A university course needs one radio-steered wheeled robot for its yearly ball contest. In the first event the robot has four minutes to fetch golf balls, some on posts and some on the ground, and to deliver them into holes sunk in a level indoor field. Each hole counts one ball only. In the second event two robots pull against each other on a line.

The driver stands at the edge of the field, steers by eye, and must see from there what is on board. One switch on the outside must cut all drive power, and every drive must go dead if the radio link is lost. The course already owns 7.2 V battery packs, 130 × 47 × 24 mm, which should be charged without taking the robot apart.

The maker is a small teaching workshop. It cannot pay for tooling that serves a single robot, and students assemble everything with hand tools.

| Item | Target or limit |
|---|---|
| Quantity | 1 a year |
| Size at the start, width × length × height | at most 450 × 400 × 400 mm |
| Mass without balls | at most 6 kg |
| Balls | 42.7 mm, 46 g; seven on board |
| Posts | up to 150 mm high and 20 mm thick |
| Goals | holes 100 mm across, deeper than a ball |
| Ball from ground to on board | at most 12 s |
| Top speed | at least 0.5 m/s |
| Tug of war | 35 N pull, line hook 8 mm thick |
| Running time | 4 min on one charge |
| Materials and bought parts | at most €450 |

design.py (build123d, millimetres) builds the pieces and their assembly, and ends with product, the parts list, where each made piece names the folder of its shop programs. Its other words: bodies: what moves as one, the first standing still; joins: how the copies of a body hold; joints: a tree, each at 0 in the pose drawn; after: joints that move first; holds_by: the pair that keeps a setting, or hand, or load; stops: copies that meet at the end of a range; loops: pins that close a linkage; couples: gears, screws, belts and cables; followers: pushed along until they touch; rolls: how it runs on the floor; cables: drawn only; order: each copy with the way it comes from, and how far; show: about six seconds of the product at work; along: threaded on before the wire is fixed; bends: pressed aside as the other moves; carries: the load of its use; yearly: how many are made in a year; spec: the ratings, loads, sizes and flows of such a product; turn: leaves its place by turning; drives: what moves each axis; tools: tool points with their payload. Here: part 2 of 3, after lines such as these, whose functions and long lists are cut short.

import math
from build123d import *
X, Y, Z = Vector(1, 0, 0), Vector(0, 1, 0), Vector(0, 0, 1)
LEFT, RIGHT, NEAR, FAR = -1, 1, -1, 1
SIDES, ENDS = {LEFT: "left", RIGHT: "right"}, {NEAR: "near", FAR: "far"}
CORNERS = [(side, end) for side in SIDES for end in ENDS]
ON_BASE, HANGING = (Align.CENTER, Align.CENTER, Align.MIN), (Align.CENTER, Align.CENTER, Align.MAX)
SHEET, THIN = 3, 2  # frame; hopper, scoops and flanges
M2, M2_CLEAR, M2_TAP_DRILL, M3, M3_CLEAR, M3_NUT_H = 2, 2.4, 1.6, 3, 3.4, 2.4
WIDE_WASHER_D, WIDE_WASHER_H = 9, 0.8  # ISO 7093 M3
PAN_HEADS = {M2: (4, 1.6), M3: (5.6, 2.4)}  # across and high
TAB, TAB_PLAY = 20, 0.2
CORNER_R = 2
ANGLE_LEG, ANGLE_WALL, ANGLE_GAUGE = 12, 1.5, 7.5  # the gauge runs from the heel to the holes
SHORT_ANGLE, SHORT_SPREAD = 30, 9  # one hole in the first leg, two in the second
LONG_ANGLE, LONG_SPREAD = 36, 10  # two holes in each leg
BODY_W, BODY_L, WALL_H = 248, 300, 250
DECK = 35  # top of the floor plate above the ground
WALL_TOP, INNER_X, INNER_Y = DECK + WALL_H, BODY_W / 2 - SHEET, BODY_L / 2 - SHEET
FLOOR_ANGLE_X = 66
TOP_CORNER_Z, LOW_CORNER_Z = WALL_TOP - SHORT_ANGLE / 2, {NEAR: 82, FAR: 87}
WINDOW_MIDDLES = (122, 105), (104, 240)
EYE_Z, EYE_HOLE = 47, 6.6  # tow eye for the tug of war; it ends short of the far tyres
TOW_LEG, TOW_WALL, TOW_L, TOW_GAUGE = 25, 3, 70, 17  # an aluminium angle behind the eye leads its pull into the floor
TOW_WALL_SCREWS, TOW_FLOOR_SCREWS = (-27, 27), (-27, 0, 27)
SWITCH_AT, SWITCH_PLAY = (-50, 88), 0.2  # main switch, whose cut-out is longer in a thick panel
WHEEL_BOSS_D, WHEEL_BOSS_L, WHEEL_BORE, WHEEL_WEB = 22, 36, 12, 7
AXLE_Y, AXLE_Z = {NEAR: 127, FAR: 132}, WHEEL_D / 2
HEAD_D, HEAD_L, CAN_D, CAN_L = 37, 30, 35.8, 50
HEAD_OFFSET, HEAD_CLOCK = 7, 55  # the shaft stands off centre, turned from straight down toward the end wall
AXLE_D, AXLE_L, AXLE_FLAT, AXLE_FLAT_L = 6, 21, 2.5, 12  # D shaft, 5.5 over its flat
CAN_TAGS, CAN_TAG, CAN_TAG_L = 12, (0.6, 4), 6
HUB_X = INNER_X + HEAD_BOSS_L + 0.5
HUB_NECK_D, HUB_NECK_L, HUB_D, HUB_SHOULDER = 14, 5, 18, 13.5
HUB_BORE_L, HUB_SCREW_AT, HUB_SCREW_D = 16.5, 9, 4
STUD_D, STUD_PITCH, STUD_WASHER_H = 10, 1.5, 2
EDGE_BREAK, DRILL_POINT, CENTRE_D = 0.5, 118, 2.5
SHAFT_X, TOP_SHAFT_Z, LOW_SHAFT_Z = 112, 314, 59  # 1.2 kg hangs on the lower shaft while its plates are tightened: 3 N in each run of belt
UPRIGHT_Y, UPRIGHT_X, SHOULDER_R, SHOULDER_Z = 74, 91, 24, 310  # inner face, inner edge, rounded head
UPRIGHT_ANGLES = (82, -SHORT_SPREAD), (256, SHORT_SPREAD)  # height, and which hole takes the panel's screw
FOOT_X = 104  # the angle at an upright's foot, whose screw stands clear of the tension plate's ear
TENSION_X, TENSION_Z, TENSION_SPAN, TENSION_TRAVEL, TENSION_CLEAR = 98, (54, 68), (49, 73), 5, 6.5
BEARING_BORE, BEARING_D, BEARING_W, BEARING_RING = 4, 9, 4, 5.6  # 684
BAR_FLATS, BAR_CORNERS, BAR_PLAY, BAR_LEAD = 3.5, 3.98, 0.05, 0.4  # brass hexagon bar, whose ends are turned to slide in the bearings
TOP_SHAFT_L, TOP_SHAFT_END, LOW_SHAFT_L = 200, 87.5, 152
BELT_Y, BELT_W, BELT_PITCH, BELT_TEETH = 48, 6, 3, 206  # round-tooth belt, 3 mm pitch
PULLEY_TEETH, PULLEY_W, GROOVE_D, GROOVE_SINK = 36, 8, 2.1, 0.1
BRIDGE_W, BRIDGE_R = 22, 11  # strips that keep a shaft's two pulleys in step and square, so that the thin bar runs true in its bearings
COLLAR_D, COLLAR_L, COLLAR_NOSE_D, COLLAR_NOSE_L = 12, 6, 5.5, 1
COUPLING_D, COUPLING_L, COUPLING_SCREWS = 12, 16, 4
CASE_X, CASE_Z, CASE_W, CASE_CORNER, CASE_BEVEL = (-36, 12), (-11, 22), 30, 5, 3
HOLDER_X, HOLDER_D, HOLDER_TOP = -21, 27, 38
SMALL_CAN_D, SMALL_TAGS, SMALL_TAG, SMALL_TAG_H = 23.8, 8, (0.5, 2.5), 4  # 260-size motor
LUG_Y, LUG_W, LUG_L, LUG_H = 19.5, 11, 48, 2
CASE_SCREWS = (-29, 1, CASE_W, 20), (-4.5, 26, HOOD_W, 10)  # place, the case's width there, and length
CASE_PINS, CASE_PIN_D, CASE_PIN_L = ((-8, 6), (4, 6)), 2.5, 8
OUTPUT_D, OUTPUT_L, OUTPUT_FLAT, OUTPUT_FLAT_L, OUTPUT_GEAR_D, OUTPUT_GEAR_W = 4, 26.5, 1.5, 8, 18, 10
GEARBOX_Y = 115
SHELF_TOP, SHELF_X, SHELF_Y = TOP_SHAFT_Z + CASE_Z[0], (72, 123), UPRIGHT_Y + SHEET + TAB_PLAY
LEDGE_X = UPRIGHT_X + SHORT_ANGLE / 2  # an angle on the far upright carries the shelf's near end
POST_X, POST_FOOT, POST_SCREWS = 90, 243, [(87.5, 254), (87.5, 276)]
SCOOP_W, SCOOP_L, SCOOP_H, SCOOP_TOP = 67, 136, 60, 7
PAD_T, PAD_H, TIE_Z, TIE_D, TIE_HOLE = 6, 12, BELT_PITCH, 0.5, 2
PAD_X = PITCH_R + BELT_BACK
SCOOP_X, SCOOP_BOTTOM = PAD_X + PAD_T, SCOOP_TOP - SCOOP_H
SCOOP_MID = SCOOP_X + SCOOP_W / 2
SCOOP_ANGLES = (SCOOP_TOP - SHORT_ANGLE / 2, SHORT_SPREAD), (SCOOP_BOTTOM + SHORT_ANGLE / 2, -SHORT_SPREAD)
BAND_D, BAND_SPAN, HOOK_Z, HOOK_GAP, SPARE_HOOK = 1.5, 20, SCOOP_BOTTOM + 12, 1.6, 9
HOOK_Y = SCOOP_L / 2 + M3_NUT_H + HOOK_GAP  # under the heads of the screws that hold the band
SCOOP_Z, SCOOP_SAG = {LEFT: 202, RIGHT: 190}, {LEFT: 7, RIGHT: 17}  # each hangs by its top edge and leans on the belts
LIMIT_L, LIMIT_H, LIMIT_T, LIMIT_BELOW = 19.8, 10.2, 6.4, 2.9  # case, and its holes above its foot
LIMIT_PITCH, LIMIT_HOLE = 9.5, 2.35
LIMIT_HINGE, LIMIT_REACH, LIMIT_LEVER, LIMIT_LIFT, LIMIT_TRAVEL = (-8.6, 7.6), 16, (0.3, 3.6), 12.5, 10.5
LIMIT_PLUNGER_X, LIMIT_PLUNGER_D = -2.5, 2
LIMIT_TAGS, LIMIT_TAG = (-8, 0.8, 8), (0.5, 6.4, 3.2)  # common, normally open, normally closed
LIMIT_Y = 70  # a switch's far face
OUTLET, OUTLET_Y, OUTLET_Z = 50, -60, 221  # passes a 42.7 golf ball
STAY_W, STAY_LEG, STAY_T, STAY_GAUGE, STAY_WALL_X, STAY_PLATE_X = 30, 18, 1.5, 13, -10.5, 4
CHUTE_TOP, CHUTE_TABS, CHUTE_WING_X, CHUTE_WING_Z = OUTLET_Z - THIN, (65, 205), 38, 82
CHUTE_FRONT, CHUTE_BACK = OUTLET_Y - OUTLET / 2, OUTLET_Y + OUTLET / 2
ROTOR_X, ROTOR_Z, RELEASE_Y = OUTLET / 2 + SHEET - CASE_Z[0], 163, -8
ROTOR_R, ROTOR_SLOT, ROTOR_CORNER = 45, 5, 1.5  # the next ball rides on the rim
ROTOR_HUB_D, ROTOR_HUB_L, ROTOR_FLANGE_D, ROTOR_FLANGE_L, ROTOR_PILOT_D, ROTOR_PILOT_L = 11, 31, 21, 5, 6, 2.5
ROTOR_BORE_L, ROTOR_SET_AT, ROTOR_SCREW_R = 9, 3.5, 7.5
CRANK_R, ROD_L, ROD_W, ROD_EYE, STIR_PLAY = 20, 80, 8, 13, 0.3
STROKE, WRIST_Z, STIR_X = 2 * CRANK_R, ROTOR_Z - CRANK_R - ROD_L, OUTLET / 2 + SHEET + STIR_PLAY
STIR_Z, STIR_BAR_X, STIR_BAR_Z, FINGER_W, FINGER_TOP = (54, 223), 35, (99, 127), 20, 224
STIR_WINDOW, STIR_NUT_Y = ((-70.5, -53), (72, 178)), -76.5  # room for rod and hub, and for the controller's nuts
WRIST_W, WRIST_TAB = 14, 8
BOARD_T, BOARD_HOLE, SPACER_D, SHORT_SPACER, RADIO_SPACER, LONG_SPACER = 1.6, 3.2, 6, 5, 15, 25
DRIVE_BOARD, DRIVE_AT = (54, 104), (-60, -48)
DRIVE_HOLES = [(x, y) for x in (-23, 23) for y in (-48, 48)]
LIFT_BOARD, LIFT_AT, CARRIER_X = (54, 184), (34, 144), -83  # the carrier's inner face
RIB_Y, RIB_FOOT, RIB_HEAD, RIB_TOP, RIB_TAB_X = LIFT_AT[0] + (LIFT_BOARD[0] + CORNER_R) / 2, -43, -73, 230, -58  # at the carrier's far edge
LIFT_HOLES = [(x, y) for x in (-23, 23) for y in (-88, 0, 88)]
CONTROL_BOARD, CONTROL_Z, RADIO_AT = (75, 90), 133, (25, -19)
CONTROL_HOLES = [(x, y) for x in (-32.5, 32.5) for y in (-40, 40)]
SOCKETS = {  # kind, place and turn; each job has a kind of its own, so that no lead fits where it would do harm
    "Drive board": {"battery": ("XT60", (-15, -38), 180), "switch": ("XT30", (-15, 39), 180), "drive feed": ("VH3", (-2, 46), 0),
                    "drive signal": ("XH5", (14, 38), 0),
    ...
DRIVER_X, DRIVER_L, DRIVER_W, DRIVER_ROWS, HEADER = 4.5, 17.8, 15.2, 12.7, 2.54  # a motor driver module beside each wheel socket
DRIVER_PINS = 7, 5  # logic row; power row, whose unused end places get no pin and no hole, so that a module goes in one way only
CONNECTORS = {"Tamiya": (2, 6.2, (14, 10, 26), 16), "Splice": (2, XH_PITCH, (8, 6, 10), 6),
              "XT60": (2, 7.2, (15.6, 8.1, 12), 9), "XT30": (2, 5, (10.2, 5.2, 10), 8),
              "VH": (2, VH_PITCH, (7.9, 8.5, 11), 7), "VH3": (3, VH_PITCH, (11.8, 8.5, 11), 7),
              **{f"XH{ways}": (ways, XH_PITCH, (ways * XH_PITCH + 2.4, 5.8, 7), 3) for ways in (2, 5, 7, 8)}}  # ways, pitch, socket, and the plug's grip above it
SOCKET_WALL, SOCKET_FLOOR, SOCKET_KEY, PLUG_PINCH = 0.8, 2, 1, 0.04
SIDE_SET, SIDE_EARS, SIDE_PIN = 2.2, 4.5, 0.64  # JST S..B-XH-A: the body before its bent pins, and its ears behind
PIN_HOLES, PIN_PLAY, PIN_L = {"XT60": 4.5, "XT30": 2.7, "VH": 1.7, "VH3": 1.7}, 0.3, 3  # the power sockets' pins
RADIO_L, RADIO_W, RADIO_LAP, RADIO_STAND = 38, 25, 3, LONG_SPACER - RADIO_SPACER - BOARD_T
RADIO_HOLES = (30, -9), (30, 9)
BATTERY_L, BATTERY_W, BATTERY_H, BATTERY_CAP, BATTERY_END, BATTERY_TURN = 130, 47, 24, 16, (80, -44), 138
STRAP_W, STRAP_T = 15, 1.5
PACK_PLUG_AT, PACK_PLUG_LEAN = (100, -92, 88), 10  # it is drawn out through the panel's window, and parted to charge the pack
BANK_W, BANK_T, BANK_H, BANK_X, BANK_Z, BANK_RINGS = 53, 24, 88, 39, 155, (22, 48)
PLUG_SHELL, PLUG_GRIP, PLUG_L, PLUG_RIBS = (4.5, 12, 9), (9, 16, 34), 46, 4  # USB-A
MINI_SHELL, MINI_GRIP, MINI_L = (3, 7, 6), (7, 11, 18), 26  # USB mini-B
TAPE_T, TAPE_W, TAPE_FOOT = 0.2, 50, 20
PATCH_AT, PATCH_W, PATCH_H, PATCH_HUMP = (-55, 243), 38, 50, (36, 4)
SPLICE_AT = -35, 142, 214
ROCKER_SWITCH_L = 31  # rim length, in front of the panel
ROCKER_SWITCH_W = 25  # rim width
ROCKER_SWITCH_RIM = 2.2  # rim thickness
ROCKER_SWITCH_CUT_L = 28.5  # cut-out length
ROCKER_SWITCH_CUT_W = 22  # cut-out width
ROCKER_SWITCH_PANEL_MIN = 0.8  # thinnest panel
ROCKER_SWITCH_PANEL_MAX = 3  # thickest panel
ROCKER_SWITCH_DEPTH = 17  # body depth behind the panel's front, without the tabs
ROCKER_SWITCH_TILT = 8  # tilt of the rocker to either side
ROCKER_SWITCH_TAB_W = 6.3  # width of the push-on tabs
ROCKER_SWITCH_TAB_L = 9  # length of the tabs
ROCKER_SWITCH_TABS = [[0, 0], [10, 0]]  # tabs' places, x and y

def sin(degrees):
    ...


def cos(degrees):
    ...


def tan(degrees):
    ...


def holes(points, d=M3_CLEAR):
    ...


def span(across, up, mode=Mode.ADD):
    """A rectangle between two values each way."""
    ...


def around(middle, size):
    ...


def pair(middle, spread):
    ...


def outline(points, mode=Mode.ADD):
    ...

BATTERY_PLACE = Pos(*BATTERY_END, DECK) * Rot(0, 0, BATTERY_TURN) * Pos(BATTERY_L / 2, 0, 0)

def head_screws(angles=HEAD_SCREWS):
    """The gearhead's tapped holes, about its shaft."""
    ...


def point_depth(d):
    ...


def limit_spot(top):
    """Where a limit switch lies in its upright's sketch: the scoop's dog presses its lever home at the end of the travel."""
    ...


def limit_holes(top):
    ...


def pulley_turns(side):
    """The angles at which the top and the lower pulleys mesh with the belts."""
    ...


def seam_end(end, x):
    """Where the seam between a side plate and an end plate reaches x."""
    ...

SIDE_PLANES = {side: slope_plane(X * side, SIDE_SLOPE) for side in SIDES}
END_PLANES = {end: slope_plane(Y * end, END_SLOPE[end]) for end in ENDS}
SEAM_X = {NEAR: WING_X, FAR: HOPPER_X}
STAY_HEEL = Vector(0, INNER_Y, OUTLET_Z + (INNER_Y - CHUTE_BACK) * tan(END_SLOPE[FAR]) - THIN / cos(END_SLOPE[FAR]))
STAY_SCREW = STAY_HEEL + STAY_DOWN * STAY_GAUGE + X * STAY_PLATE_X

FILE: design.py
def make_stirrer_blade():
    """Both blades are alike; the right one needs the window and the slot, and takes the wrist."""
    (_, window_y), (_, window_top) = STIR_WINDOW
    with BuildPart() as blade:
        with BuildSketch():
            span((CHUTE_FRONT + STIR_PLAY, CHUTE_BACK - STIR_PLAY), STIR_Z)
            span((CHUTE_FRONT - 2 * SHEET - STIR_PLAY, OUTLET_Y), around(sum(STIR_BAR_Z) / 2, TAB))
            span(*STIR_WINDOW, Mode.SUBTRACT)
            span((CHUTE_FRONT, window_y), (STIR_BAR_Z[1], window_top), Mode.SUBTRACT)
            span((CHUTE_FRONT, STIR_NUT_Y), (STIR_Z[0], STIR_BAR_Z[0]), Mode.SUBTRACT)
            span(around(OUTLET_Y, ROTOR_SLOT), (window_top, ROTOR_Z + ROTOR_R + 1), Mode.SUBTRACT)
            span(around(OUTLET_Y, SHEET + TAB_PLAY), around(WRIST_Z, WRIST_TAB + TAB_PLAY), Mode.SUBTRACT)
        extrude(amount=SHEET / 2, both=True)
    return blade.part


def make_stirrer_finger():
    with BuildPart() as finger:
        with BuildSketch() as sketch:
            span(pair(0, STIR_BAR_X), STIR_BAR_Z)
            span(around(0, FINGER_W), (STIR_BAR_Z[1], FINGER_TOP))
            fillet(sketch.vertices(), CORNER_R)
            with Locations(*[(x, sum(STIR_BAR_Z) / 2) for x in pair(0, STIR_X + SHEET / 2)]):
                Rectangle(SHEET + TAB_PLAY, TAB + TAB_PLAY, mode=Mode.SUBTRACT)
        extrude(amount=SHEET / 2, both=True)
    return finger.part


def make_stirrer_wrist():
    """The lug on the right blade that the rod is pinned to."""
    with BuildPart() as wrist:
        with BuildSketch():
            span((STIR_X, ROTOR_X), around(WRIST_Z, WRIST_TAB))
            span((STIR_X + SHEET, ROTOR_X), around(WRIST_Z, WRIST_W))
            with Locations((ROTOR_X, WRIST_Z)):
                Circle(WRIST_W / 2)
            holes([(ROTOR_X, WRIST_Z)])
        extrude(amount=SHEET / 2, both=True)
    return wrist.part


def make_rotor_hub():
    body, flange, pilot, bore, c = ROTOR_HUB_D / 2, ROTOR_FLANGE_D / 2, ROTOR_PILOT_D / 2, OUTPUT_D / 2, EDGE_BREAK
    under, tip = ROTOR_HUB_L - ROTOR_FLANGE_L, ROTOR_HUB_L + ROTOR_PILOT_L
    with BuildPart() as hub:
        with BuildSketch(Plane.XZ):
            outline([(bore + c, 0), (body - c, 0), (body, c), (body, under), (flange, under), (flange, ROTOR_HUB_L), (pilot, ROTOR_HUB_L),
                     (pilot, tip - c), (pilot - c, tip), (0, tip), (0, ROTOR_BORE_L + point_depth(OUTPUT_D)), (bore, ROTOR_BORE_L), (bore, c)])
        revolve(axis=Axis.Z)
        with Locations(*[(x, 0, under) for x in pair(0, ROTOR_SCREW_R)]):
            Cylinder(M3 / 2, ROTOR_FLANGE_L, align=ON_BASE, mode=Mode.SUBTRACT)
        with Locations(Location((0, 0, ROTOR_SET_AT), (-90, 0, 0))):
            Cylinder(M3 / 2, ROTOR_HUB_D, align=ON_BASE, mode=Mode.SUBTRACT)
    return hub.part


# ---------------------------------------------------------------- boards and supply


def pin_row(kind):
    """The places of a connector's pins, from pin 1 on."""
    ways, pitch, _, _ = CONNECTORS[kind]
    return [(k - (ways - 1) / 2) * pitch for k in range(ways)]


def socket_spot(kind, at, turn):
    """A socket's place on its board, with z the way from which the plug comes."""
    family, *side = kind.split()
    spot = Pos(*at, BOARD_T) * Rot(0, 0, turn)
    return spot * Pos(0, -SIDE_SET, CONNECTORS[family][2][1] / 2) * Rot(90, 0, 0) if side else spot


def make_board(size, screws, sockets):
    with BuildPart() as board:
        with BuildSketch():
            Rectangle(*size)
            holes(screws, BOARD_HOLE)
            for kind, at, turn in sockets.values():
                if kind in PIN_HOLES:
                    holes([Pos(*at) * Rot(0, 0, turn) * Pos(x, 0) for x in pin_row(kind)], PIN_HOLES[kind])
        extrude(amount=BOARD_T)
    return board.part


def make_drive_board():
    return make_board(DRIVE_BOARD, DRIVE_HOLES, SOCKETS["Drive board"])


def make_lift_board():
    return make_board(LIFT_BOARD, LIFT_HOLES, SOCKETS["Lift board"])


def make_controller():
    return make_board(CONTROL_BOARD, CONTROL_HOLES, SOCKETS["Controller"])


def make_carrier():
    y, z = LIFT_AT
    with BuildPart() as carrier:
        with BuildSketch() as sketch:
            span(around(y, LIFT_BOARD[0] + CORNER_R), (DECK, z + LIFT_BOARD[1] / 2 + CORNER_R))
            fillet(sketch.vertices().group_by(Axis.Y)[-1], CORNER_R)
            holes([(y + u, z + v) for u, v in LIFT_HOLES] + [(u, DECK + ANGLE_GAUGE) for u in pair(y, LONG_SPREAD)])
        extrude(amount=SHEET / 2, both=True)
    return carrier.part


def make_rib():
    """Braces the carrier against a hand that plugs the lift board's leads in."""
    back = CARRIER_X - SHEET
    with BuildPart() as rib:
        with BuildSketch():
            outline([(back, DECK), (RIB_FOOT, DECK), (RIB_HEAD, RIB_TOP), (back, RIB_TOP)])
            span(around(RIB_TAB_X, TAB), (DECK - SHEET, DECK))
        extrude(amount=SHEET / 2, both=True)
    return rib.part


def make_motor_driver():
    with BuildPart() as driver:
        for y, pins in zip(around(0, DRIVER_ROWS), DRIVER_PINS):
            with Locations((0, y)):
                Box(pins * HEADER, DRIVER_W - DRIVER_ROWS, HEADER, align=ON_BASE)  # 2.54 mm header strip, cut to length
        with Locations((0, 0, HEADER)):
            Box(DRIVER_L, DRIVER_W, BOARD_T, align=ON_BASE)
        with Locations((0, 0, HEADER + BOARD_T)):
            Box(5, 4.4, 1.1, align=ON_BASE)
    return driver.part


def make_radio_adapter():
    with BuildPart() as adapter:
        Box(2.5, 10, RADIO_STAND, align=ON_BASE)  # four-pin header
        with Locations((RADIO_L / 2 - RADIO_LAP, 0, RADIO_STAND)):
            Box(RADIO_L, RADIO_W, BOARD_T, align=ON_BASE)
        with Locations((RADIO_L - RADIO_LAP - 4, 0, RADIO_STAND + BOARD_T)):
            Box(8, 8, 4, align=ON_BASE)
        with Locations(*[(x, y, RADIO_STAND) for x, y in RADIO_HOLES]):
            Cylinder(BOARD_HOLE / 2, BOARD_T, align=ON_BASE, mode=Mode.SUBTRACT)
        with Locations(RADIO_PORT):
            Box(*MINI_SHELL, align=HANGING, mode=Mode.SUBTRACT)
    return adapter.part


RADIO_PORT = Location((RADIO_L - RADIO_LAP, 0, RADIO_STAND + BOARD_T + 2), (0, 90, 0))


def make_radio_module():
    with BuildPart() as module:
        with Locations((0, -11), (0, 11)):
            Box(20, 2, 4, align=ON_BASE)
        with BuildSketch(Plane.XY.offset(4)) as sketch:
            Rectangle(27, 24)
            chamfer(sketch.vertices().group_by(Axis.X)[0], 6)
        extrude(amount=2.5)
    return module.part


def make_plug(shell, grip, length):
    with BuildPart() as plug:
        Box(*grip, align=ON_BASE)
        fillet(plug.edges().filter_by(Axis.Z), grip[0] / 3)
        chamfer(plug.edges().group_by(Axis.Z)[-1], 1)
        with Locations((0, 0, grip[2])):
            Cone(grip[0] / 2 - 1.1, grip[0] / 2 - 1.5, length - grip[2], align=ON_BASE)  # strain relief
        for k in range(1, PLUG_RIBS):
            with BuildSketch(Plane.XY.offset(grip[2] + (length - grip[2]) * k / PLUG_RIBS)):
                Circle(grip[0] / 2)
                Circle(grip[0] / 2 - 1.9, mode=Mode.SUBTRACT)
            extrude(amount=0.4, both=True, mode=Mode.SUBTRACT)
        Box(shell[0] + PLUG_PINCH, *shell[1:], align=HANGING)
    return plug.part


def plug_section(kind, pinch=0):
    """What enters a socket; one corner is cut off, so that it goes in one way only."""
    wide, deep, _ = CONNECTORS[kind][2]
    with BuildSketch(mode=Mode.PRIVATE) as section:
        Rectangle(wide - 2 * SOCKET_WALL, deep - 2 * SOCKET_WALL + pinch)
        chamfer(section.vertices().group_by(Axis.X)[0].sort_by(Axis.Y)[0], SOCKET_KEY)
    return section.sketch


def make_socket(kind):
    wide, deep, high = CONNECTORS[kind][2]
    with BuildPart() as socket:
        Box(wide, deep, high, align=ON_BASE)
        extrude(Pos(0, 0, SOCKET_FLOOR) * plug_section(kind), high, mode=Mode.SUBTRACT)
        if kind in PIN_HOLES:
            with Locations(*[(x, 0) for x in pin_row(kind)]):
                Cylinder((PIN_HOLES[kind] - PIN_PLAY) / 2, PIN_L, align=HANGING)
    return socket.part


def make_side_socket(kind):
    wide, deep, _ = CONNECTORS[kind][2]
    with BuildPart() as socket:
        add(make_socket(kind))
        with Locations(*[(x, 0) for x in around(0, wide - SOCKET_WALL)]):
            Box(SOCKET_WALL, deep, SIDE_EARS, align=HANGING)
        for x in pin_row(kind):  # the pins bend down to the board
            with BuildSketch(Plane.YZ.offset(x)):
                span(around(0, SIDE_PIN), (-SIDE_SET, 0))
                span((-deep / 2, SIDE_PIN / 2), around(-SIDE_SET, SIDE_PIN))
            extrude(amount=SIDE_PIN / 2, both=True)
    return socket.part


def make_lead_plug(kind):
    _, _, (wide, deep, high), grip = CONNECTORS[kind]
    with BuildPart() as plug:
        with Locations((0, 0, high)):
            Box(wide, deep - SOCKET_WALL, grip, align=ON_BASE)
        chamfer(plug.edges().group_by(Axis.Z)[-1], EDGE_BREAK)
        extrude(Pos(0, 0, SOCKET_FLOOR) * plug_section(kind, PLUG_PINCH), high - SOCKET_FLOOR)
    return plug.part


def make_power_bank():
    with BuildPart() as bank:
        with BuildSketch():
            SlotOverall(BANK_W, BANK_T)
        extrude(amount=BANK_H)
        fillet(bank.edges().group_by(Axis.Z)[0], 3)
        fillet(bank.edges().group_by(Axis.Z)[-1], 1)
        with Locations((0, 0, BANK_H)):
            Box(*PLUG_SHELL, align=HANGING, mode=Mode.SUBTRACT)
        with BuildSketch(Plane.XZ.offset(BANK_T / 2)), Locations(*[(0, z) for z in BANK_RINGS]):
            Circle(6)
            Circle(5.4, mode=Mode.SUBTRACT)
        extrude(amount=-0.5, mode=Mode.SUBTRACT)
    return bank.part


def make_bank_tape():
    with BuildPart() as tape:
        with BuildSketch():
            span(pair(0, BANK_W / 2 + TAPE_FOOT), (BANK_T / 2 - TAPE_T, BANK_T / 2))
            for grow, mode in ((TAPE_T, Mode.ADD), (0, Mode.SUBTRACT)):
                SlotOverall(BANK_W + 2 * grow, BANK_T + 2 * grow, mode=mode)
                span(around(0, BANK_W + 2 * grow), (0, BANK_T / 2), mode)
            span(around(0, BANK_W), (BANK_T / 2, BANK_T), Mode.SUBTRACT)
        extrude(amount=-TAPE_W)
    return tape.part


def make_cable_tape():
    wide, high = PATCH_HUMP
    with BuildPart() as tape:
        with BuildSketch():
            span(around(0, PATCH_H), (0, TAPE_T))
            for grow, mode in ((TAPE_T, Mode.ADD), (0, Mode.SUBTRACT)):
                SlotOverall(wide + 2 * grow, 2 * (high + grow), mode=mode)
            span(around(0, PATCH_H), (-2 * high, 0), Mode.SUBTRACT)
        extrude(amount=PATCH_W / 2, both=True)
    return tape.part


def make_board_tape():
    """Insulating tape over the controller's clipped leads, folded round its edges."""
    wide, long = CONTROL_BOARD
    with BuildPart() as tape:
        with BuildSketch(Plane.XZ):
            span(around(0, wide + 2 * TAPE_T), (-SHEET - TAPE_T, BOARD_T))
            span(around(0, wide), (-SHEET, BOARD_T), Mode.SUBTRACT)
        extrude(amount=long / 2 - 2, both=True)
    return tape.part


def make_battery(length):
    with BuildPart() as battery:
        with BuildSketch(Plane.YZ), Locations((0, BATTERY_H / 2)):
            SlotOverall(BATTERY_W, BATTERY_H)
        extrude(amount=length / 2, both=True)
    return battery.part


def make_battery_cap():
    with BuildPart() as cap:
        add(make_battery(BATTERY_CAP))
        fillet(cap.edges().group_by(Axis.X)[-1], 4)
    return cap.part


def make_strap():
    with BuildPart() as strap:
        for grow, mode in ((STRAP_T, Mode.ADD), (0, Mode.SUBTRACT)):
            with BuildSketch(Plane.YZ) as section:
                span(around(0, BATTERY_W + 2 * grow), (-SHEET - grow, BATTERY_H + grow))
                fillet(section.vertices().group_by(Axis.Y)[-1], BATTERY_H / 2 + grow)
            extrude(amount=STRAP_W / 2, both=True, mode=mode)
    return strap.part


# ---------------------------------------------------------------- standard parts


def make_rocker_switch_housing():
    with BuildPart() as housing:
        with Locations((0, 0, ROCKER_SWITCH_RIM / 2)):
            Box(ROCKER_SWITCH_L, ROCKER_SWITCH_W, ROCKER_SWITCH_RIM)
        fillet(housing.edges().filter_by(Axis.Z), 1)
        chamfer(housing.faces().sort_by(Axis.Z)[-1].edges(), 0.5)
        with Locations((0, 0, -ROCKER_SWITCH_DEPTH / 2)):
            Box(ROCKER_SWITCH_CUT_L - 0.3, ROCKER_SWITCH_CUT_W - 0.3, ROCKER_SWITCH_DEPTH)
        with BuildSketch(Plane.XZ):  # snap wedges at both ends; their slopes take every panel thickness
            end = ROCKER_SWITCH_CUT_L / 2 - 0.2
            Polygon((end, -ROCKER_SWITCH_PANEL_MIN), (end + 0.75, -ROCKER_SWITCH_PANEL_MAX - 0.4), (end, -ROCKER_SWITCH_DEPTH * 0.65), align=None)
            mirror(about=Plane.YZ)
        extrude(amount=ROCKER_SWITCH_CUT_W * 0.22, both=True)
        with Locations((0, 0, -2.5 - ROCKER_SWITCH_L / 10)):  # well for the rocker
            Box(ROCKER_SWITCH_CUT_L - 2.3, ROCKER_SWITCH_CUT_W - 1.7, ROCKER_SWITCH_L, align=(Align.CENTER, Align.CENTER, Align.MIN), mode=Mode.SUBTRACT)
        with Locations(Location((0, 0, ROCKER_SWITCH_RIM / 2), (90, 0, 0))):
            Cylinder(0.65, ROCKER_SWITCH_CUT_W - 0.8, mode=Mode.SUBTRACT)  # the rocker's pivots snap in here
        with Locations(*[(x, y, -ROCKER_SWITCH_DEPTH - ROCKER_SWITCH_TAB_L / 2) for x, y in ROCKER_SWITCH_TABS]):
            Box(0.8, ROCKER_SWITCH_TAB_W, ROCKER_SWITCH_TAB_L)
        with Locations(*[Location((x, y, -ROCKER_SWITCH_DEPTH - ROCKER_SWITCH_TAB_L * 0.6), (0, 90, 0)) for x, y in ROCKER_SWITCH_TABS]):
            Cylinder(ROCKER_SWITCH_TAB_W / 7, 2, mode=Mode.SUBTRACT)
    return housing.part


def make_rocker_switch_rocker():
    r, slope = ROCKER_SWITCH_CUT_L / 2 - 1.3, math.tan(math.radians(ROCKER_SWITCH_TILT))
    top = ROCKER_SWITCH_RIM / 2 + 0.3  # height of the V's bottom above the pivot
    with BuildPart() as level:
        with BuildSketch(Plane.XZ):
            Circle(r)
            Polygon((0, top), (r, top + r * slope), (r, -2), (-r, -2), (-r, top + r * slope), align=None, mode=Mode.INTERSECT)
        extrude(amount=ROCKER_SWITCH_CUT_W / 2 - 1, both=True)
        with Locations(Location((0, 0, 0), (90, 0, 0))):
            Cylinder(0.6, ROCKER_SWITCH_CUT_W - 0.9)
        with BuildSketch(Plane(Location((0.55 * r, 0, top + 0.55 * r * slope), (0, -ROCKER_SWITCH_TILT, 0)))):
            Rectangle(r * 0.4, 0.6)  # I: on
        extrude(amount=-0.2, mode=Mode.SUBTRACT)
        with BuildSketch(Plane(Location((-0.55 * r, 0, top + 0.55 * r * slope), (0, ROCKER_SWITCH_TILT, 0)))):
            Circle(r * 0.2)  # O: off
            Circle(r * 0.2 - 0.5, mode=Mode.SUBTRACT)
        extrude(amount=-0.2, mode=Mode.SUBTRACT)
    with BuildPart() as rocker:
        with Locations(Location((0, 0, ROCKER_SWITCH_RIM / 2), (0, -ROCKER_SWITCH_TILT, 0))):
            add(level.part)
    return rocker.part


def make_limit_switch():
    """The mounting holes lie on the x axis, and the lever is on the +y side."""
    top = LIMIT_H - LIMIT_BELOW
    with BuildPart() as switch:
        with BuildSketch() as sketch:
            span(around(0, LIMIT_L), (-LIMIT_BELOW, top))
            chamfer(sketch.vertices(), 0.4)
            holes([(x, 0) for x in around(0, LIMIT_PITCH)], LIMIT_HOLE)
        extrude(amount=LIMIT_T / 2, both=True)
        with Locations((LIMIT_PLUNGER_X, top - 1.4)):
            Box(LIMIT_PLUNGER_D + 0.9, 2.8, LIMIT_PLUNGER_D + 0.1, mode=Mode.SUBTRACT)  # the plunger's guide
        with Locations(LIMIT_HINGE):
            Cylinder(0.65, LIMIT_LEVER[1] + 0.2, mode=Mode.SUBTRACT)  # groove for the lever's hinge
        with Locations(*[(x, -LIMIT_BELOW - LIMIT_TAG[1] / 2) for x in LIMIT_TAGS]):
            Box(*LIMIT_TAG)
    return switch.part


def make_limit_lever():
    under, foot = LIMIT_HINGE[1] + (LIMIT_PLUNGER_X - LIMIT_HINGE[0]) * tan(LIMIT_LIFT) - 0.1, LIMIT_H - LIMIT_BELOW - 1
    with BuildPart() as lever:
        with Locations(Pos(*LIMIT_HINGE) * Rot(0, 0, LIMIT_LIFT)):
            Cylinder(0.6, LIMIT_LEVER[1])  # rolled end, the hinge
            with Locations((LIMIT_REACH / 2, 0)):
                Box(LIMIT_REACH, *LIMIT_LEVER)
        with Locations(Location((LIMIT_PLUNGER_X, (under + foot) / 2, 0), (90, 0, 0))):
            Cylinder(LIMIT_PLUNGER_D / 2, under - foot)  # the plunger, which follows the lever
    return lever.part


def make_screw(length, d=M3):
    across, high = PAN_HEADS[d]
    with BuildPart() as screw:
        Cylinder(across / 2, high, align=ON_BASE)
        chamfer(screw.edges().group_by(Axis.Z)[-1], d / 3)
        with Locations((0, 0, high)), PolarLocations(0, 2, 0, 180):
            Box(d, d / 4, d / 2, align=HANGING, mode=Mode.SUBTRACT)
        Cylinder(d / 2, length, align=HANGING)
    return screw.part


def make_set_screw(d, length):
    with BuildPart() as screw:
        Cylinder(d / 2, length, align=HANGING)
        chamfer(screw.edges().group_by(Axis.Z)[0], d / 8)
        with BuildSketch():
            RegularPolygon(d / 4, 6, major_radius=False)
        extrude(amount=-d / 2, mode=Mode.SUBTRACT)
    return screw.part


def make_nut(d, flats, height):
    with BuildPart() as nut:
        Cylinder(flats / 2 / cos(30), height, align=ON_BASE)
        if d > M3:
            chamfer(nut.edges().filter_by(GeomType.CIRCLE), flats / 14)
        with BuildSketch():
            RegularPolygon(flats / 2, 6, major_radius=False)
            Circle(d / 2, mode=Mode.SUBTRACT)
        extrude(amount=height, mode=Mode.INTERSECT)
    return nut.part


def make_ring(bore, outside, height):
    with BuildPart() as ring:
        Cylinder(outside / 2, height, align=ON_BASE)
        Hole(bore / 2)
    return ring.part

def make_outer_ring():
    with BuildPart() as ring:
        Cylinder(BEARING_D / 2, BEARING_W, align=ON_BASE)
        chamfer(ring.edges().filter_by(GeomType.CIRCLE), 0.3)
        Hole(BEARING_RING / 2 + 0.15)
    return ring.part


def make_tow_eye():
    with BuildPart() as eye:  # JIS B 1168 M6
        Cylinder(3, 15, align=HANGING)
        Cylinder(6.4, 2.7, align=ON_BASE)
        with Locations((0, 0, 2.7)):
            Cone(6.2, 2.2, 3.3, align=ON_BASE)
        with Locations(Location((0, 0, 16), (90, 0, 0))):
            Torus(9.9, 2.6)
    return eye.part


# ---------------------------------------------------------------- where every copy stands, in the order of assembly

# Every screw, nut and set screw gets a drop of a removable thread lock that is safe on acrylic.
# Acrylic is joined to acrylic with cement, and to metal with epoxy.

PLACES, JOINS, BODIES = {}, [], {"frame": []}


def copies(piece, places):
    first = len(PLACES.setdefault(piece, []))
    PLACES[piece] += places
    return [f"{piece}-{first + k + 1}" for k in range(len(places))]


def step(names, way=Z, travel=60):
    return {"put": names, "from": list(way), "travel": travel}


def put(piece, places, way=Z, travel=60):
    return step(copies(piece, places), way, travel)


def form(piece, places, how):
    return {"put": copies(piece, places), "in_place": how}


def group(name, steps, way=Z, travel=60):
    return [{"group": name, "steps": steps}, step(["@" + name], way, travel)]


def names(*steps):
    """The copies that these steps bring."""
    return [n for s in steps for n in (names(*s["steps"]) if "group" in s else s["put"]) if not n.startswith("@")]


def join(how, first, second):
    JOINS.extend([a, b, how] for a in first for b in second)


def standing(point, across):
    """For a flat piece whose sketch has x running across and y up."""
    return Plane(point, x_dir=across, z_dir=across.cross(Z)).location


def pointing(point, way):
    return Plane(point, z_dir=way).location


def point_of(place, *local):
    return (place * Pos(*local)).position


def way_of(place, way):
    return point_of(place, *way) - place.position


def screws(points, way, length, further=0):
    return put(f"Screw M3x{length}", [pointing(p, -way) for p in points], -way, length + 2 + further)


def bolts(points, way, grip, length, further=0, nut_path=None):
    """Screws whose heads bear at the points, and their nuts; nut_path leads a nut out of a closed corner."""
    heads, nuts = screws(points, way, length, further), put("Nut M3", [pointing(p + way * grip, way) for p in points], way, length - grip + 1)
    return [heads, {"put": nuts["put"], "path": [list(move) for move in nut_path]} if nut_path else nuts]


class Angle:
    """A length of angle in a corner, with its two legs running along first and second."""

    def __init__(self, piece, heel, first, second):
        self.piece, self.heel, self.legs = piece, Vector(heel), (first, second)

    def put(self):
        first, second = self.legs
        return put(self.piece, [Plane(self.heel, x_dir=first, z_dir=first.cross(second)).location], (first + second).normalized(), 15)

    def bolts(self, leg, offsets=(Vector(),), sheet=SHEET, head_inside=False, window=None):
        across, grip = self.legs[1 - leg], sheet + ANGLE_WALL
        centres = [self.heel + self.legs[leg] * ANGLE_GAUGE + offset for offset in offsets]
        length = 8 if sheet == SHEET else 6
        if head_inside:
            return bolts([c + across * ANGLE_WALL for c in centres], -across, grip, length)
        path = None
        if window:  # the nut is brought in through a side panel's window
            gap = window - centres[0] - across * ANGLE_WALL
            first = across * gap.dot(across)
            path = [first, gap - first - X * gap.X, X * gap.X]
        return bolts([c - across * sheet for c in centres], across, grip, length, nut_path=path)


def both(way):
    return way * -LONG_SPREAD, way * LONG_SPREAD


def bearing(point, way, seat, rings):
    """Glues a bearing into its seat; rings collects the inner rings, which turn with the shaft."""
    outer, inner = (copies(piece, [pointing(point - Y * BEARING_W / 2, Y)]) for piece in ("Bearing outer ring", "Bearing inner ring"))
    join("glue", outer, seat)
    rings += inner
    return step(outer + inner, way, 10)


def gearbox(key, place, output, heads=NEAR):
    """The steps for one kit gearbox, whose halves two screws close from one side."""
    motor = place * Pos(HOLDER_X, 0, HOLDER_TOP)
    pins = [pointing(point_of(place, x, 0, z) + Y * end * CASE_W / 2, Y * end) for x, z in CASE_PINS for end in ENDS]
    unit = UNITS[key] = [*copies("Gearbox case", [place]), *copies("Gearbox motor", [motor]), *copies("Gearbox pin", pins), *copies("Gearbox output", [output])]
    sleeves = put("Small sleeve", [motor * Pos(x, 0) for x in pair(0, SMALL_TAGS)], way_of(place, Z), 10)
    join("press", names(sleeves), unit[1:2])  # shrunk over the soldered tags
    return [step(unit), sleeves, *[put(f"Screw M2x{length}", [pointing(point_of(place, x, 0, z) + Y * heads * wide / 2, Y * heads)], Y * heads, length + 5)
                                   for x, z, wide, length in CASE_SCREWS]]


def lug_bolts(place, further=0):
    return bolts([point_of(place, HOLDER_X, y, CASE_Z[0] + LUG_H) for y in pair(0, LUG_Y)], way_of(place, -Z), LUG_H + SHEET, 8, further)


def set_screw(place, d, length, tip):
    """A set screw along the y axis of place, whose tip bears at that radius."""
    return put(f"Set screw M{d}x{length}", [place * Pos(0, tip + length) * Rot(-90, 0, 0)], way_of(place, Y), length + 4)


def board_steps(piece, place, screws_at, spacer, length):
    """A board on spacers; place is its underside, and the plate lies below it."""
    up = way_of(place, Z)
    return [put(f"Spacer {spacer}", [place * Pos(x, y, -spacer) for x, y in screws_at], up, 10),
            *group(piece.lower(), fitted_board(piece, place), up, 30),
            *bolts([point_of(place, x, y, BOARD_T) for x, y in screws_at], -up, BOARD_T + spacer + SHEET, length)]


DRIVE_PLACE = Pos(*DRIVE_AT, DECK + SHORT_SPACER)
LIFT_PLACE = standing((CARRIER_X + SHORT_SPACER, *LIFT_AT), Y)
CONTROL_PLACE = standing((0, CHUTE_FRONT - SHEET - LONG_SPACER - BOARD_T, CONTROL_Z), -X)
RADIO_PLACE = CONTROL_PLACE * Pos(*RADIO_AT, BOARD_T)
RELEASE_PLACE = Pos(ROTOR_X, RELEASE_Y, ROTOR_Z) * Rot(0, 90, 0)
SWITCH_PLACE = Plane((SWITCH_AT[0], BODY_L / 2, SWITCH_AT[1]), x_dir=X, z_dir=Y).location
BANK_PLACE = Pos(BANK_X, -(BODY_L + BANK_T) / 2, BANK_Z)
GEARBOX_PLACES = {side: Pos(side * SHAFT_X, GEARBOX_Y, TOP_SHAFT_Z) * Rot(0, 0, 90 - 90 * side) for side in SIDES}
HEAD_PLACES = {(side, end): Plane((side * INNER_X, end * AXLE_Y[end], AXLE_Z), z_dir=X * side,
                                  x_dir=(Y * end * sin(HEAD_CLOCK) - Z * cos(HEAD_CLOCK)).cross(X * side)).location
               for side, end in CORNERS}
SPLICE_PLACE = Pos(SPLICE_AT) * Rot(0, 90, 0)
PACK_PLUG_PLACE = Pos(PACK_PLUG_AT) * Rot(0, PACK_PLUG_LEAN, 0)
UNITS, LIFT_PARTS, LIMITS = {}, {}, {}  # the copies that joints, couples and drives name
PLUGS = {}  # for each lead's end: the kind of connector, its place, and the socket's copy


def fitted_board(piece, place):
    """The steps that solder a board's sockets and modules in."""
    steps = [put(piece, [place])]
    for key, (kind, at, turn) in SOCKETS[piece].items():
        if key in CORNERS:
            steps.append(put("Motor driver", [place * Pos(DRIVER_X, at[1], BOARD_T)], way_of(place, Z), 10))
        spot = place * socket_spot(kind, at, turn)
        steps.append(put(f"{kind} socket", [spot], way_of(place, Z), 10))
        PLUGS[key] = kind.split()[0], spot, names(steps[-1])
    join("solder", names(*steps[1:]), names(steps[0]))
    return steps


def plug_in():
    steps = []
    for kind, place, socket in PLUGS.values():
        steps.append(put(f"{kind} plug", [place], way_of(place, Z), 20))
        join("press", names(steps[-1]), socket)
    return steps


def inline_plug(kind, socket, place, path):
    """The two halves of a connector that hangs by its wires."""
    halves = [put(socket, [place]), put(f"{kind} plug", [place], way_of(place, Z), 30)]
    join("press", names(halves[1]), names(halves[0]))
    return [{"group": kind.lower(), "steps": halves}, {"put": [f"@{kind.lower()}"], "path": path}]


def floor_and_walls():
    angles = {(side, end): Angle("Long angle", (side * FLOOR_ANGLE_X, end * INNER_Y, DECK), Y * -end, Z) for side, end in CORNERS}
    steps = [put("Floor", [Pos(0, 0, DECK - SHEET / 2)])]
    for angle in angles.values():
        steps += [angle.put(), *angle.bolts(0, both(X), head_inside=True)]
    for end, word in ENDS.items():
        steps.append(put(f"{word.title()} wall", [standing((0, end * (INNER_Y + SHEET / 2), 0), X)], Y * end))
        steps += [s for side in SIDES for s in angles[side, end].bolts(1, both(X))]
    rocker = copies("Switch rocker", [SWITCH_PLACE])
    housing, BODIES["rocker"] = copies("Switch housing", [SWITCH_PLACE]), rocker
    join("snap", housing, ["Far wall-1"])
    return steps + [step(housing + rocker, Y), *inline_plug("Splice", "Splice", SPLICE_PLACE, [[0, -60, 0]]),
                    put("Tow angle", [Plane((0, INNER_Y, DECK), x_dir=-Y, z_dir=-X).location], (Z - Y).normalized(), 15),
                    *bolts([Vector(x, INNER_Y - TOW_GAUGE, DECK + TOW_WALL) for x in TOW_FLOOR_SCREWS], -Z, TOW_WALL + SHEET, 10),
                    *bolts([Vector(x, BODY_L / 2, DECK + TOW_GAUGE) for x in TOW_WALL_SCREWS], -Y, TOW_WALL + SHEET, 10),
                    put("Tow eye", [pointing((0, BODY_L / 2, EYE_Z), Y)], Y),
                    put("Washer M6", [pointing((0, INNER_Y - TOW_WALL, EYE_Z), -Y)], -Y, 20),
                    put("Nut M6", [pointing((0, INNER_Y - TOW_WALL - 1.6, EYE_Z), -Y)], -Y, 20),
                    put("Hopper stay", [Pos(STAY_HEEL)], -Y),
                    *bolts([Vector(STAY_WALL_X, BODY_L / 2, STAY_HEEL.Z - STAY_GAUGE)], -Y, SHEET + STAY_T, 8)]


def electrics():
    angle = Angle("Long angle", (CARRIER_X, LIFT_AT[0], DECK), X, Z)
    plates = [put("Carrier", [standing((CARRIER_X - SHEET / 2, 0, 0), Y)]), put("Rib", [standing((0, RIB_Y + SHEET / 2, 0), X)], Y, 20)]
    join("glue", names(plates[1]), names(plates[0]) + ["Floor-1"])
    carrier = [*plates, *board_steps("Lift board", LIFT_PLACE, LIFT_HOLES, SHORT_SPACER, 12)]
    cells = copies("Battery", [BATTERY_PLACE])
    caps = copies("Battery cap", [BATTERY_PLACE * Rot(0, 0, turn) * Pos((BATTERY_L - BATTERY_CAP) / 2, 0, 0) for turn in (0, 180)])
    strap = form("Battery strap", [BATTERY_PLACE], "tied")
    join("tie", names(strap), cells + ["Floor-1"])  # the strap closes by hook and loop
    join("glue", caps, cells)  # the pack comes with its caps held by its shrink sleeve
    return [*board_steps("Drive board", DRIVE_PLACE, DRIVE_HOLES, SHORT_SPACER, 12), angle.put(), *angle.bolts(0, both(Y), head_inside=True),
            *group("carrier", carrier, Z, 260), *angle.bolts(1, both(Y)), step(cells + caps, Z, 260), strap]


def rod_pin(z):
    """A screw that stands out from the rotor or the wrist, with a spacer between two washers for the rod to run on."""
    def at(out):
        return pointing((ROTOR_X, OUTLET_Y - SHEET / 2 - out, z), -Y)

    spacer = M3_NUT_H + WIDE_WASHER_H
    washer = spacer + SHORT_SPACER
    return [put("Spacer 5", [at(spacer)], -Y, 10), put("Wide washer", [at(washer)], -Y, 10), put("Screw M3x16", [at(washer + WIDE_WASHER_H)], -Y, 20),
            put("Wide washer", [at(M3_NUT_H)], Y, 12), put("Nut M3", [at(0)], Y, 10), put("Nut M3", [at(-SHEET - M3_NUT_H)], Y, 5)]


def stirrer():
    """The steps that close the stirrer round the chute, and those that pin its rod on."""
    blades = put("Stirrer blade", [standing((side * (STIR_X + SHEET / 2), 0, 0), Y) for side in SIDES], Y, 10)
    finger = put("Stirrer finger", [standing((0, CHUTE_FRONT - SHEET * 1.5 - STIR_PLAY, 0), X)], -Y, 10)
    wrist = put("Stirrer wrist", [standing((0, OUTLET_Y, 0), X)], X, 10)
    rod = put("Rod", [standing((ROTOR_X, OUTLET_Y - (SHEET + SHORT_SPACER) / 2 - M3_NUT_H - WIDE_WASHER_H, WRIST_Z), X)])
    crank, pin = rod_pin(WRIST_Z + ROD_L), rod_pin(WRIST_Z)
    join("glue", names(finger), names(blades))
    join("glue", names(wrist), names(blades)[-1:])
    BODIES["rotor"] += names(*crank)
    BODIES["rod"], BODIES["stirrer"] = names(rod), names(blades, finger, wrist, *pin)
    slid_on = {"put": names(blades), "path": [[0, 10, 0], [0, 0, 200]]}
    pinned = [{"group": "rod", "steps": [rod, *crank[:-1], *pin[:-1]]}, {"put": ["@rod"], "path": [[0, -8, 0], [60, 0, 0]]}, crank[-1], pin[-1]]
    return [slid_on, finger, wrist], pinned


def chute():
    axis = standing((ROTOR_X, RELEASE_Y, ROTOR_Z), X)
    hub = axis * Pos(0, 0, RELEASE_Y - OUTLET_Y - SHEET / 2 - ROTOR_HUB_L)
    unit = gearbox("release", RELEASE_PLACE, axis)
    rotor = [put("Rotor hub", [hub], -Y, 20), set_screw(hub * Pos(0, 0, ROTOR_SET_AT), M3, 4, OUTPUT_FLAT),
             put("Rotor", [hub * Pos(0, 0, ROTOR_HUB_L + SHEET / 2)], -Y, 20),
             screws([point_of(hub, x, 0, ROTOR_HUB_L + SHEET) for x in pair(0, ROTOR_SCREW_R)], Y, 8)]
    BODIES["rotor"] = names(*rotor) + UNITS["release"][-1:]
    sides = [put(f"Chute {word}", [standing((side * (OUTLET + SHEET) / 2, 0, 0), Y)], X * side) for side, word in SIDES.items()]
    back = put("Chute back", [standing((0, CHUTE_BACK + SHEET / 2, 0), X)])
    front = put("Chute front", [standing((0, CHUTE_FRONT - SHEET / 2, 0), X)], -Y)
    join("glue", names(*sides), names(back, front) + ["Floor-1"])
    slide, rod = stirrer()
    board = fitted_board("Controller", CONTROL_PLACE)
    radio = copies("Radio adapter", [RADIO_PLACE]) + copies("Radio module", [RADIO_PLACE * Pos(11, 0, RADIO_STAND + BOARD_T)])
    tape = put("Board tape", [CONTROL_PLACE], -Y, 20)
    join("solder", radio[:1], names(board[0]))
    join("glue", names(tape), names(board[0]))
    controller = [put(f"Spacer {LONG_SPACER}", [CONTROL_PLACE * Pos(x, y, BOARD_T) for x, y in CONTROL_HOLES], -Y, 20),
                  put(f"Spacer {RADIO_SPACER}", [RADIO_PLACE * Pos(x, y, RADIO_STAND + BOARD_T) for x, y in RADIO_HOLES], -Y, 20),
                  *group("controller", [*board, step(radio, Y, 20)], -Y),
                  *[s for side in SIDES for s in bolts([point_of(CONTROL_PLACE, x, y, 0) for x, y in CONTROL_HOLES if x * side < 0], Y,
                                                       BOARD_T + LONG_SPACER + SHEET, 35, nut_path=[Y * 5.6, X * side * 15])],
                  *bolts([point_of(RADIO_PLACE, x, y, RADIO_STAND) for x, y in RADIO_HOLES], Y, BOARD_T + RADIO_SPACER + SHEET, 25), tape,
                  put("Radio plug", [RADIO_PLACE * RADIO_PORT], -X, 20)]
    join("press", ["Radio plug-1"], radio[:1])
    steps = [back, *sides, front, *slide, *group("release", [*unit, *rotor], X), *lug_bolts(RELEASE_PLACE), *rod, *controller]
    return group("chute", steps, Z, 280)


def hopper():
    lower = Pos(0, 0, -THIN / 2)
    ends = {end: put(f"Hopper {word}", [END_PLANES[end].location * lower], END_PLANES[end].z_dir) for end, word in ENDS.items()}
    sides = {side: put("Hopper side", [SIDE_PLANES[side].location * lower * Rot(0, 90 - 90 * side, 0)], SIDE_PLANES[side].z_dir) for side in SIDES}
    steps = [ends[FAR], *sides.values(), ends[NEAR]]
    for side, end in CORNERS:
        start = seam_end(end, side * OUTLET / 2)
        along, up = seam_end(end, side * SEAM_X[end]) - start, SIDE_PLANES[side].z_dir + END_PLANES[end].z_dir
        steps.append(form(f"{ENDS[end].title()} seam", [Plane(start, x_dir=up.cross(along), z_dir=along).location], "poured"))
        join("glue", names(steps[-1]), names(sides[side], ends[end]))
    rims = []
    for end, wall in ((NEAR, "Chute front-1"), (FAR, "Chute back-1")):
        rims.append(form(f"{ENDS[end].title()} outlet seam", [Pos(0, OUTLET_Y + end * OUTLET / 2, CHUTE_TOP) * Rot(0, 0, 90 - 90 * end)], "poured"))
        join("glue", names(rims[-1]), [*names(ends[end]), wall])
    normal = END_PLANES[FAR].z_dir
    return [*group("hopper", steps, Z, 120), *rims, *bolts([STAY_SCREW + normal * THIN], -normal, THIN + STAY_T, 6)]


def shaft_with_pulleys(piece, axis, middle):
    """The steps for one shaft; its pulleys and flanges are slid on from both ends, up to the two bridges' length, and glued."""
    steps, inner = [put(piece, [Pos(0, middle, 0) * axis])], []
    for end in ENDS:
        flanges = [put("Flange", [Pos(0, end * y, 0) * axis], Y * end, 90) for y in pair(BELT_Y, (PULLEY_W + THIN) / 2)]
        pulley = put("Pulley", [Pos(0, end * BELT_Y, 0) * axis], Y * end, 90)
        join("glue", names(pulley), names(steps[0], *flanges))
        steps, inner = steps + [flanges[0], pulley, flanges[1]], inner + names(flanges[0])
    for way in (-1, 1):
        steps.append(put("Bridge", [axis * Pos(0, way * BRIDGE_R) * Rot(90, 0, 0)], way_of(axis, Y * way), 20))
        join("glue", names(steps[-1]), inner)
    return steps


def limit_switch(side, top):
    """The steps that screw a limit switch to the far upright, or to its tension plate."""
    place = standing(Y * (LIMIT_Y - LIMIT_T / 2), X * side) * limit_spot(top)
    gap = UPRIGHT_Y - LIMIT_Y - (0 if top else SHEET)
    seats = [Vector(side * x, LIMIT_Y, z) for x, z in limit_holes(top)]
    switch, lever = copies("Limit switch", [place]), copies("Limit lever", [place])
    name = f"{SIDES[side]} {'upper' if top else 'lower'} limit"
    BODIES[name], LIMITS[side, top] = lever, (name, place)
    steps = [put(f"Small spacer {gap}", [pointing(seat, Y) for seat in seats], -Y, 10), step(switch + lever, -Y, 10),
             put(f"Screw M2x{16 if top else 10}", [pointing(seat - Y * LIMIT_T, -Y) for seat in seats], -Y, 20)]
    return steps + ([put("Nut M2", [pointing(seat + Y * (gap + SHEET), Y) for seat in seats], Y, 10)] if top else [])


def lift(side):
    word, out = SIDES[side], X * side
    top, low = (standing((side * SHAFT_X, 0, z), X) * Rot(0, 0, turn) for z, turn in zip((TOP_SHAFT_Z, LOW_SHAFT_Z), pulley_turns(side)))
    upper = shaft_with_pulleys("Top shaft", top, TOP_SHAFT_END - TOP_SHAFT_L / 2)
    lower = shaft_with_pulleys("Lower shaft", low, 0)
    for end in ENDS:
        collar = Pos(0, end * (UPRIGHT_Y - BEARING_W - COLLAR_NOSE_L - COLLAR_L / 2), 0) * low * Rot(0, 90 + 90 * end, 0)
        lower += [put("Collar", [collar], Y * end, 20), set_screw(collar, M3, 4, BAR_FLATS / 2)]
    belts = form(f"{word.title()} belt", [standing((side * SHAFT_X, end * BELT_Y, 0), out) for end in ENDS], "wound")
    steps = [*group(f"{word} top shaft", upper), *group(f"{word} lower shaft", lower, -Z), belts]
    top_rings, low_rings, feet, cleats = [], [], [], {}
    for end in ENDS:
        away, face = Y * end, Y * end * UPRIGHT_Y
        upright = put("Upright", [standing(face + away * SHEET / 2, out)])
        plate = put("Tension plate", [standing(face - away * SHEET / 2, out)], -away, 20)
        heel = face + away * SHEET
        cleats[end] = [Angle("Short angle", heel + out * INNER_X + Z * z, -out, away) for z, _ in UPRIGHT_ANGLES]
        feet.append(Angle("Short angle", heel + out * FOOT_X + Z * DECK, Z, away))
        post = [upright, bearing(top.position + face + away * SHEET / 2, away, names(upright), top_rings)]
        post += [s for angle in (*cleats[end], feet[-1]) for s in (angle.put(), *angle.bolts(0))]
        post += [plate, bearing(low.position + face - away * BEARING_W / 2, -away, names(plate), low_rings),
                 *bolts([face - away * SHEET + out * TENSION_X + Z * z for z in TENSION_Z], away, 2 * SHEET, 10)]
        if end == FAR:
            post += [*limit_switch(side, top=True), *limit_switch(side, top=False)]
        steps += group(f"{ENDS[end]} {word} upright", post, away)
    coupling = Pos(0, (TOP_SHAFT_END + GEARBOX_Y - OUTPUT_L) / 2, 0) * top
    driven = [put("Coupling", [coupling], Y, 20), set_screw(coupling * Pos(0, 0, COUPLING_SCREWS), M3, 4, BAR_FLATS / 2)]
    join("glue", top_rings, names(upper[0]))  # with the screws' weak lock, which is safe on acrylic: the near upright pulls off for a new belt
    join("glue", low_rings, names(lower[0]))
    BODIES[f"{word} top shaft"], BODIES[f"{word} lower shaft"] = names(*upper, *driven) + top_rings, names(*lower) + low_rings
    LIFT_PARTS[side] = {"belts": names(belts), "axis": top, "coupling": coupling}
    return steps + driven, cleats, feet


def side_frame(side):
    """A lift with its two panels and gearmotors; it slides out of the body in one piece."""
    word, out = SIDES[side], X * side
    steps, cleats, feet = lift(side)
    fixings = []
    for end, foot in zip(ENDS, feet):
        head = HEAD_PLACES[side, end]
        unit = UNITS[side, end] = [*copies("Gearhead", [head]), *copies("Wheel motor", [head * Pos(0, -HEAD_OFFSET, -HEAD_L)]),
                                   *copies("End bell", [head * Pos(0, -HEAD_OFFSET, -HEAD_L - CAN_L)]), *copies("Gearhead shaft", [axle(side, end, INNER_X)])]
        panel = [put(f"{ENDS[end].title()} panel", [standing(out * (INNER_X + SHEET / 2), Y * end)])]
        low, high = (Vector(side * BODY_W * 0.7, end * y, z) for y, z in WINDOW_MIDDLES)
        for z, window in ((LOW_CORNER_Z[end], low), (TOP_CORNER_Z, high)):
            corner = Angle("Short angle", (side * INNER_X, end * INNER_Y, z), -out, Y * -end)
            panel += [corner.put(), *corner.bolts(1, [Z * -SHORT_SPREAD])]
            fixings += corner.bolts(0, window=window)
        fixings += foot.bolts(1, [out * -SHORT_SPREAD], window=low)
        sleeves = put("Tag sleeve", [head * Pos(x, -HEAD_OFFSET, -HEAD_L - CAN_L) for x in pair(0, CAN_TAGS)], -out, 10)
        join("press", names(sleeves), unit[1:2])  # shrunk over the soldered tags
        panel += [step(unit, -out), screws([point_of(head, x, y, SHEET) for x, y in head_screws()], -out, 6), sleeves]
        steps += group(f"{ENDS[end]} {word} panel", panel, out, 120)
        steps += [s for angle, (_, hole) in zip(cleats[end], UPRIGHT_ANGLES) for s in angle.bolts(1, [Z * hole])]
    return [*group(f"{word} side", steps, out, 140), *fixings, put("Gearbox post", [standing(Y * (BODY_L + SHEET) / 2, out)], Y),
            *bolts([Vector(side * x, BODY_L / 2 + SHEET, z) for x, z in POST_SCREWS], -Y, 2 * SHEET, 10, nut_path=[Y * -12, Z * 100])]


def lift_drive(side):
    word, under = SIDES[side], SHELF_TOP - SHEET
    angle = Angle("Long angle", (side * POST_X, BODY_L / 2, under), -Z, -Y)
    ledge = Angle("Short angle", (side * LEDGE_X, UPRIGHT_Y + SHEET, under), -Z, Y)
    mount = [put("Gearbox shelf", [Pos(0, 0, under + SHEET / 2) * Rot(0, 90 - 90 * side, 0)]), angle.put(), *angle.bolts(1, both(X), head_inside=True),
             ledge.put(), *ledge.bolts(1, [X * x for x in pair(0, SHORT_SPREAD)])]
    unit = gearbox(side, GEARBOX_PLACES[side], Pos(0, GEARBOX_Y, 0) * LIFT_PARTS[side]["axis"], FAR if side == RIGHT else NEAR)
    lock = set_screw(LIFT_PARTS[side]["coupling"] * Pos(0, 0, -COUPLING_SCREWS), M3, 4, OUTPUT_FLAT)
    BODIES[f"{word} top shaft"] += UNITS[side][-1:] + names(lock)
    return [*group(f"{word} shelf", mount, X * side, 80), *angle.bolts(0, both(X), head_inside=True),
            *bolts([ledge.heel - Y * SHEET - Z * ANGLE_GAUGE], Y, SHEET + ANGLE_WALL, 8, nut_path=[Y * 14, X * side * 60]),
            {"group": f"{word} gearbox", "steps": unit}, {"put": [f"@{word} gearbox"], "path": [[0, 9, 0], [0, 0, 60]]},
            *lug_bolts(GEARBOX_PLACES[side], 50), lock]


def scoop(side):
    word, place = SIDES[side], Pos(side * SHAFT_X, 0, SCOOP_Z[side]) * Rot(0, 0, 90 - 90 * side) * Rot(0, SCOOP_SAG[side], 0)
    out, along, up = (way_of(place, way) for way in (X, Y, Z))
    back = put("Scoop back", [place * standing(X * (SCOOP_X + THIN / 2), Y)])
    pads = put("Belt pad", [place * standing((PAD_X + PAD_T / 2, y, 0), X) for y in pair(0, BELT_Y)], -out, 20)
    corners = {face: [(Angle("Short angle", point_of(place, SCOOP_MID + face * (SCOOP_W / 2 - THIN), end * (SCOOP_L / 2 - THIN), z),
                             out * -face, along * -end), hole) for end in ENDS for z, hole in SCOOP_ANGLES] for face in (-1, 1)}
    fitted = {face: [s for angle, hole in corners[face] for s in (angle.put(), *angle.bolts(1, [up * hole], THIN))] for face in corners}
    front = put("Scoop front", [place * standing(X * (SCOOP_X + SCOOP_W - THIN / 2), Y)])
    ends = [put("Scoop end", [place * standing(Y * end * (SCOOP_L - THIN) / 2, X)], along * end, 20) for end in ENDS]
    steps = [back, pads, *fitted[-1], *ends]
    steps += group(f"{word} scoop front", [front, *fitted[1]], out)
    steps += [s for face in corners for angle, _ in corners[face] for s in angle.bolts(0, sheet=THIN)]
    for end in ENDS:
        for k, x in enumerate(around(SCOOP_MID, BAND_SPAN), 1):  # two nuts lock each hook screw to the end plate
            head, away = point_of(place, x, end * HOOK_Y, HOOK_Z), along * end
            steps += group(f"{ENDS[end]} {word} hook {k}", bolts([head], -away, HOOK_GAP, 10), away, 12)
            steps.append(put("Nut M3", [pointing(head - away * (HOOK_GAP + M3_NUT_H + THIN), -away)], -away, 5))
    steps.append(form("Rubber band", [place * Pos(SCOOP_MID, 0, HOOK_Z)], "wound"))
    ties = form("Belt tie", [place * Pos(0, y, z) for y in pair(0, BELT_Y) for z in pair(0, TIE_Z)], "tied")
    join("glue", names(pads), names(back))
    join("tie", names(ties), names(back))
    BODIES[f"{word} scoop"] = names(*steps, ties)
    LIFT_PARTS[side] |= {"place": place, "back": names(back)[0], "pads": names(pads), "ties": names(ties),
                         "dog": names(*ends)[-1 if side == RIGHT else 0]}
    return [*group(f"{word} scoop", steps, out, 80), ties]


def axle(side, end, x):
    """On a wheel's axis at that distance from the middle, with z outward and y up."""
    return standing((side * x, end * AXLE_Y[end], AXLE_Z), Y * side)


def wheel(side, end):
    out, seat = X * side, HUB_X + HUB_SHOULDER
    hub = put("Hub", [axle(side, end, HUB_X)], out, 30)
    middle = axle(side, end, seat + WHEEL_BOSS_L / 2)
    centre = copies("Wheel centre", [middle])
    steps = [hub, step(centre + copies("Tyre", [middle]), out), put("Washer M10", [axle(side, end, seat + WHEEL_BOSS_L)], out, 20),
             put("Nut M10", [axle(side, end, seat + WHEEL_BOSS_L + STUD_WASHER_H)], out, 20)]
    lock = set_screw(axle(side, end, HUB_X + HUB_SCREW_AT), HUB_SCREW_D, 6, AXLE_FLAT)
    join("press", centre, names(hub))  # onto the loose hub's knurled seat, in a press
    body = f"{ENDS[end]} {SIDES[side]} wheel"
    BODIES[body] = names(*steps, lock) + UNITS[side, end][-1:]
    return [*group(body, steps, out, 30), lock]


def power_bank():
    bank, tape = put("Power bank", [BANK_PLACE], -Y), put("Bank tape", [BANK_PLACE * Pos(0, 0, BANK_H - 1)], -Y)
    patch = put("Cable tape", [Plane((PATCH_AT[0], -BODY_L / 2, PATCH_AT[1]), x_dir=Z, z_dir=X).location], -Y)
    plug = put("USB plug", [BANK_PLACE * Pos(0, 0, BANK_H)], Z, 60)
    join("glue", names(tape), names(bank))  # all tapes stick by their own adhesive
    join("glue", names(tape, patch), ["Near wall-1"])
    join("press", names(plug), names(bank))
    return [bank, tape, plug, patch]


ORDER = [*floor_and_walls(), *electrics(), *chute(), *plug_in(), *hopper(), *side_frame(LEFT), *side_frame(RIGHT),
         *[s for side in SIDES for s in (*lift_drive(side), *scoop(side))],
         *[s for side, end in CORNERS for s in wheel(side, end)],
         *inline_plug("Tamiya", "Tamiya socket", PACK_PLUG_PLACE, [[0, -33, 15], [110, 0, 0]]), *power_bank()]
BODIES["frame"] = ["Floor-1"]
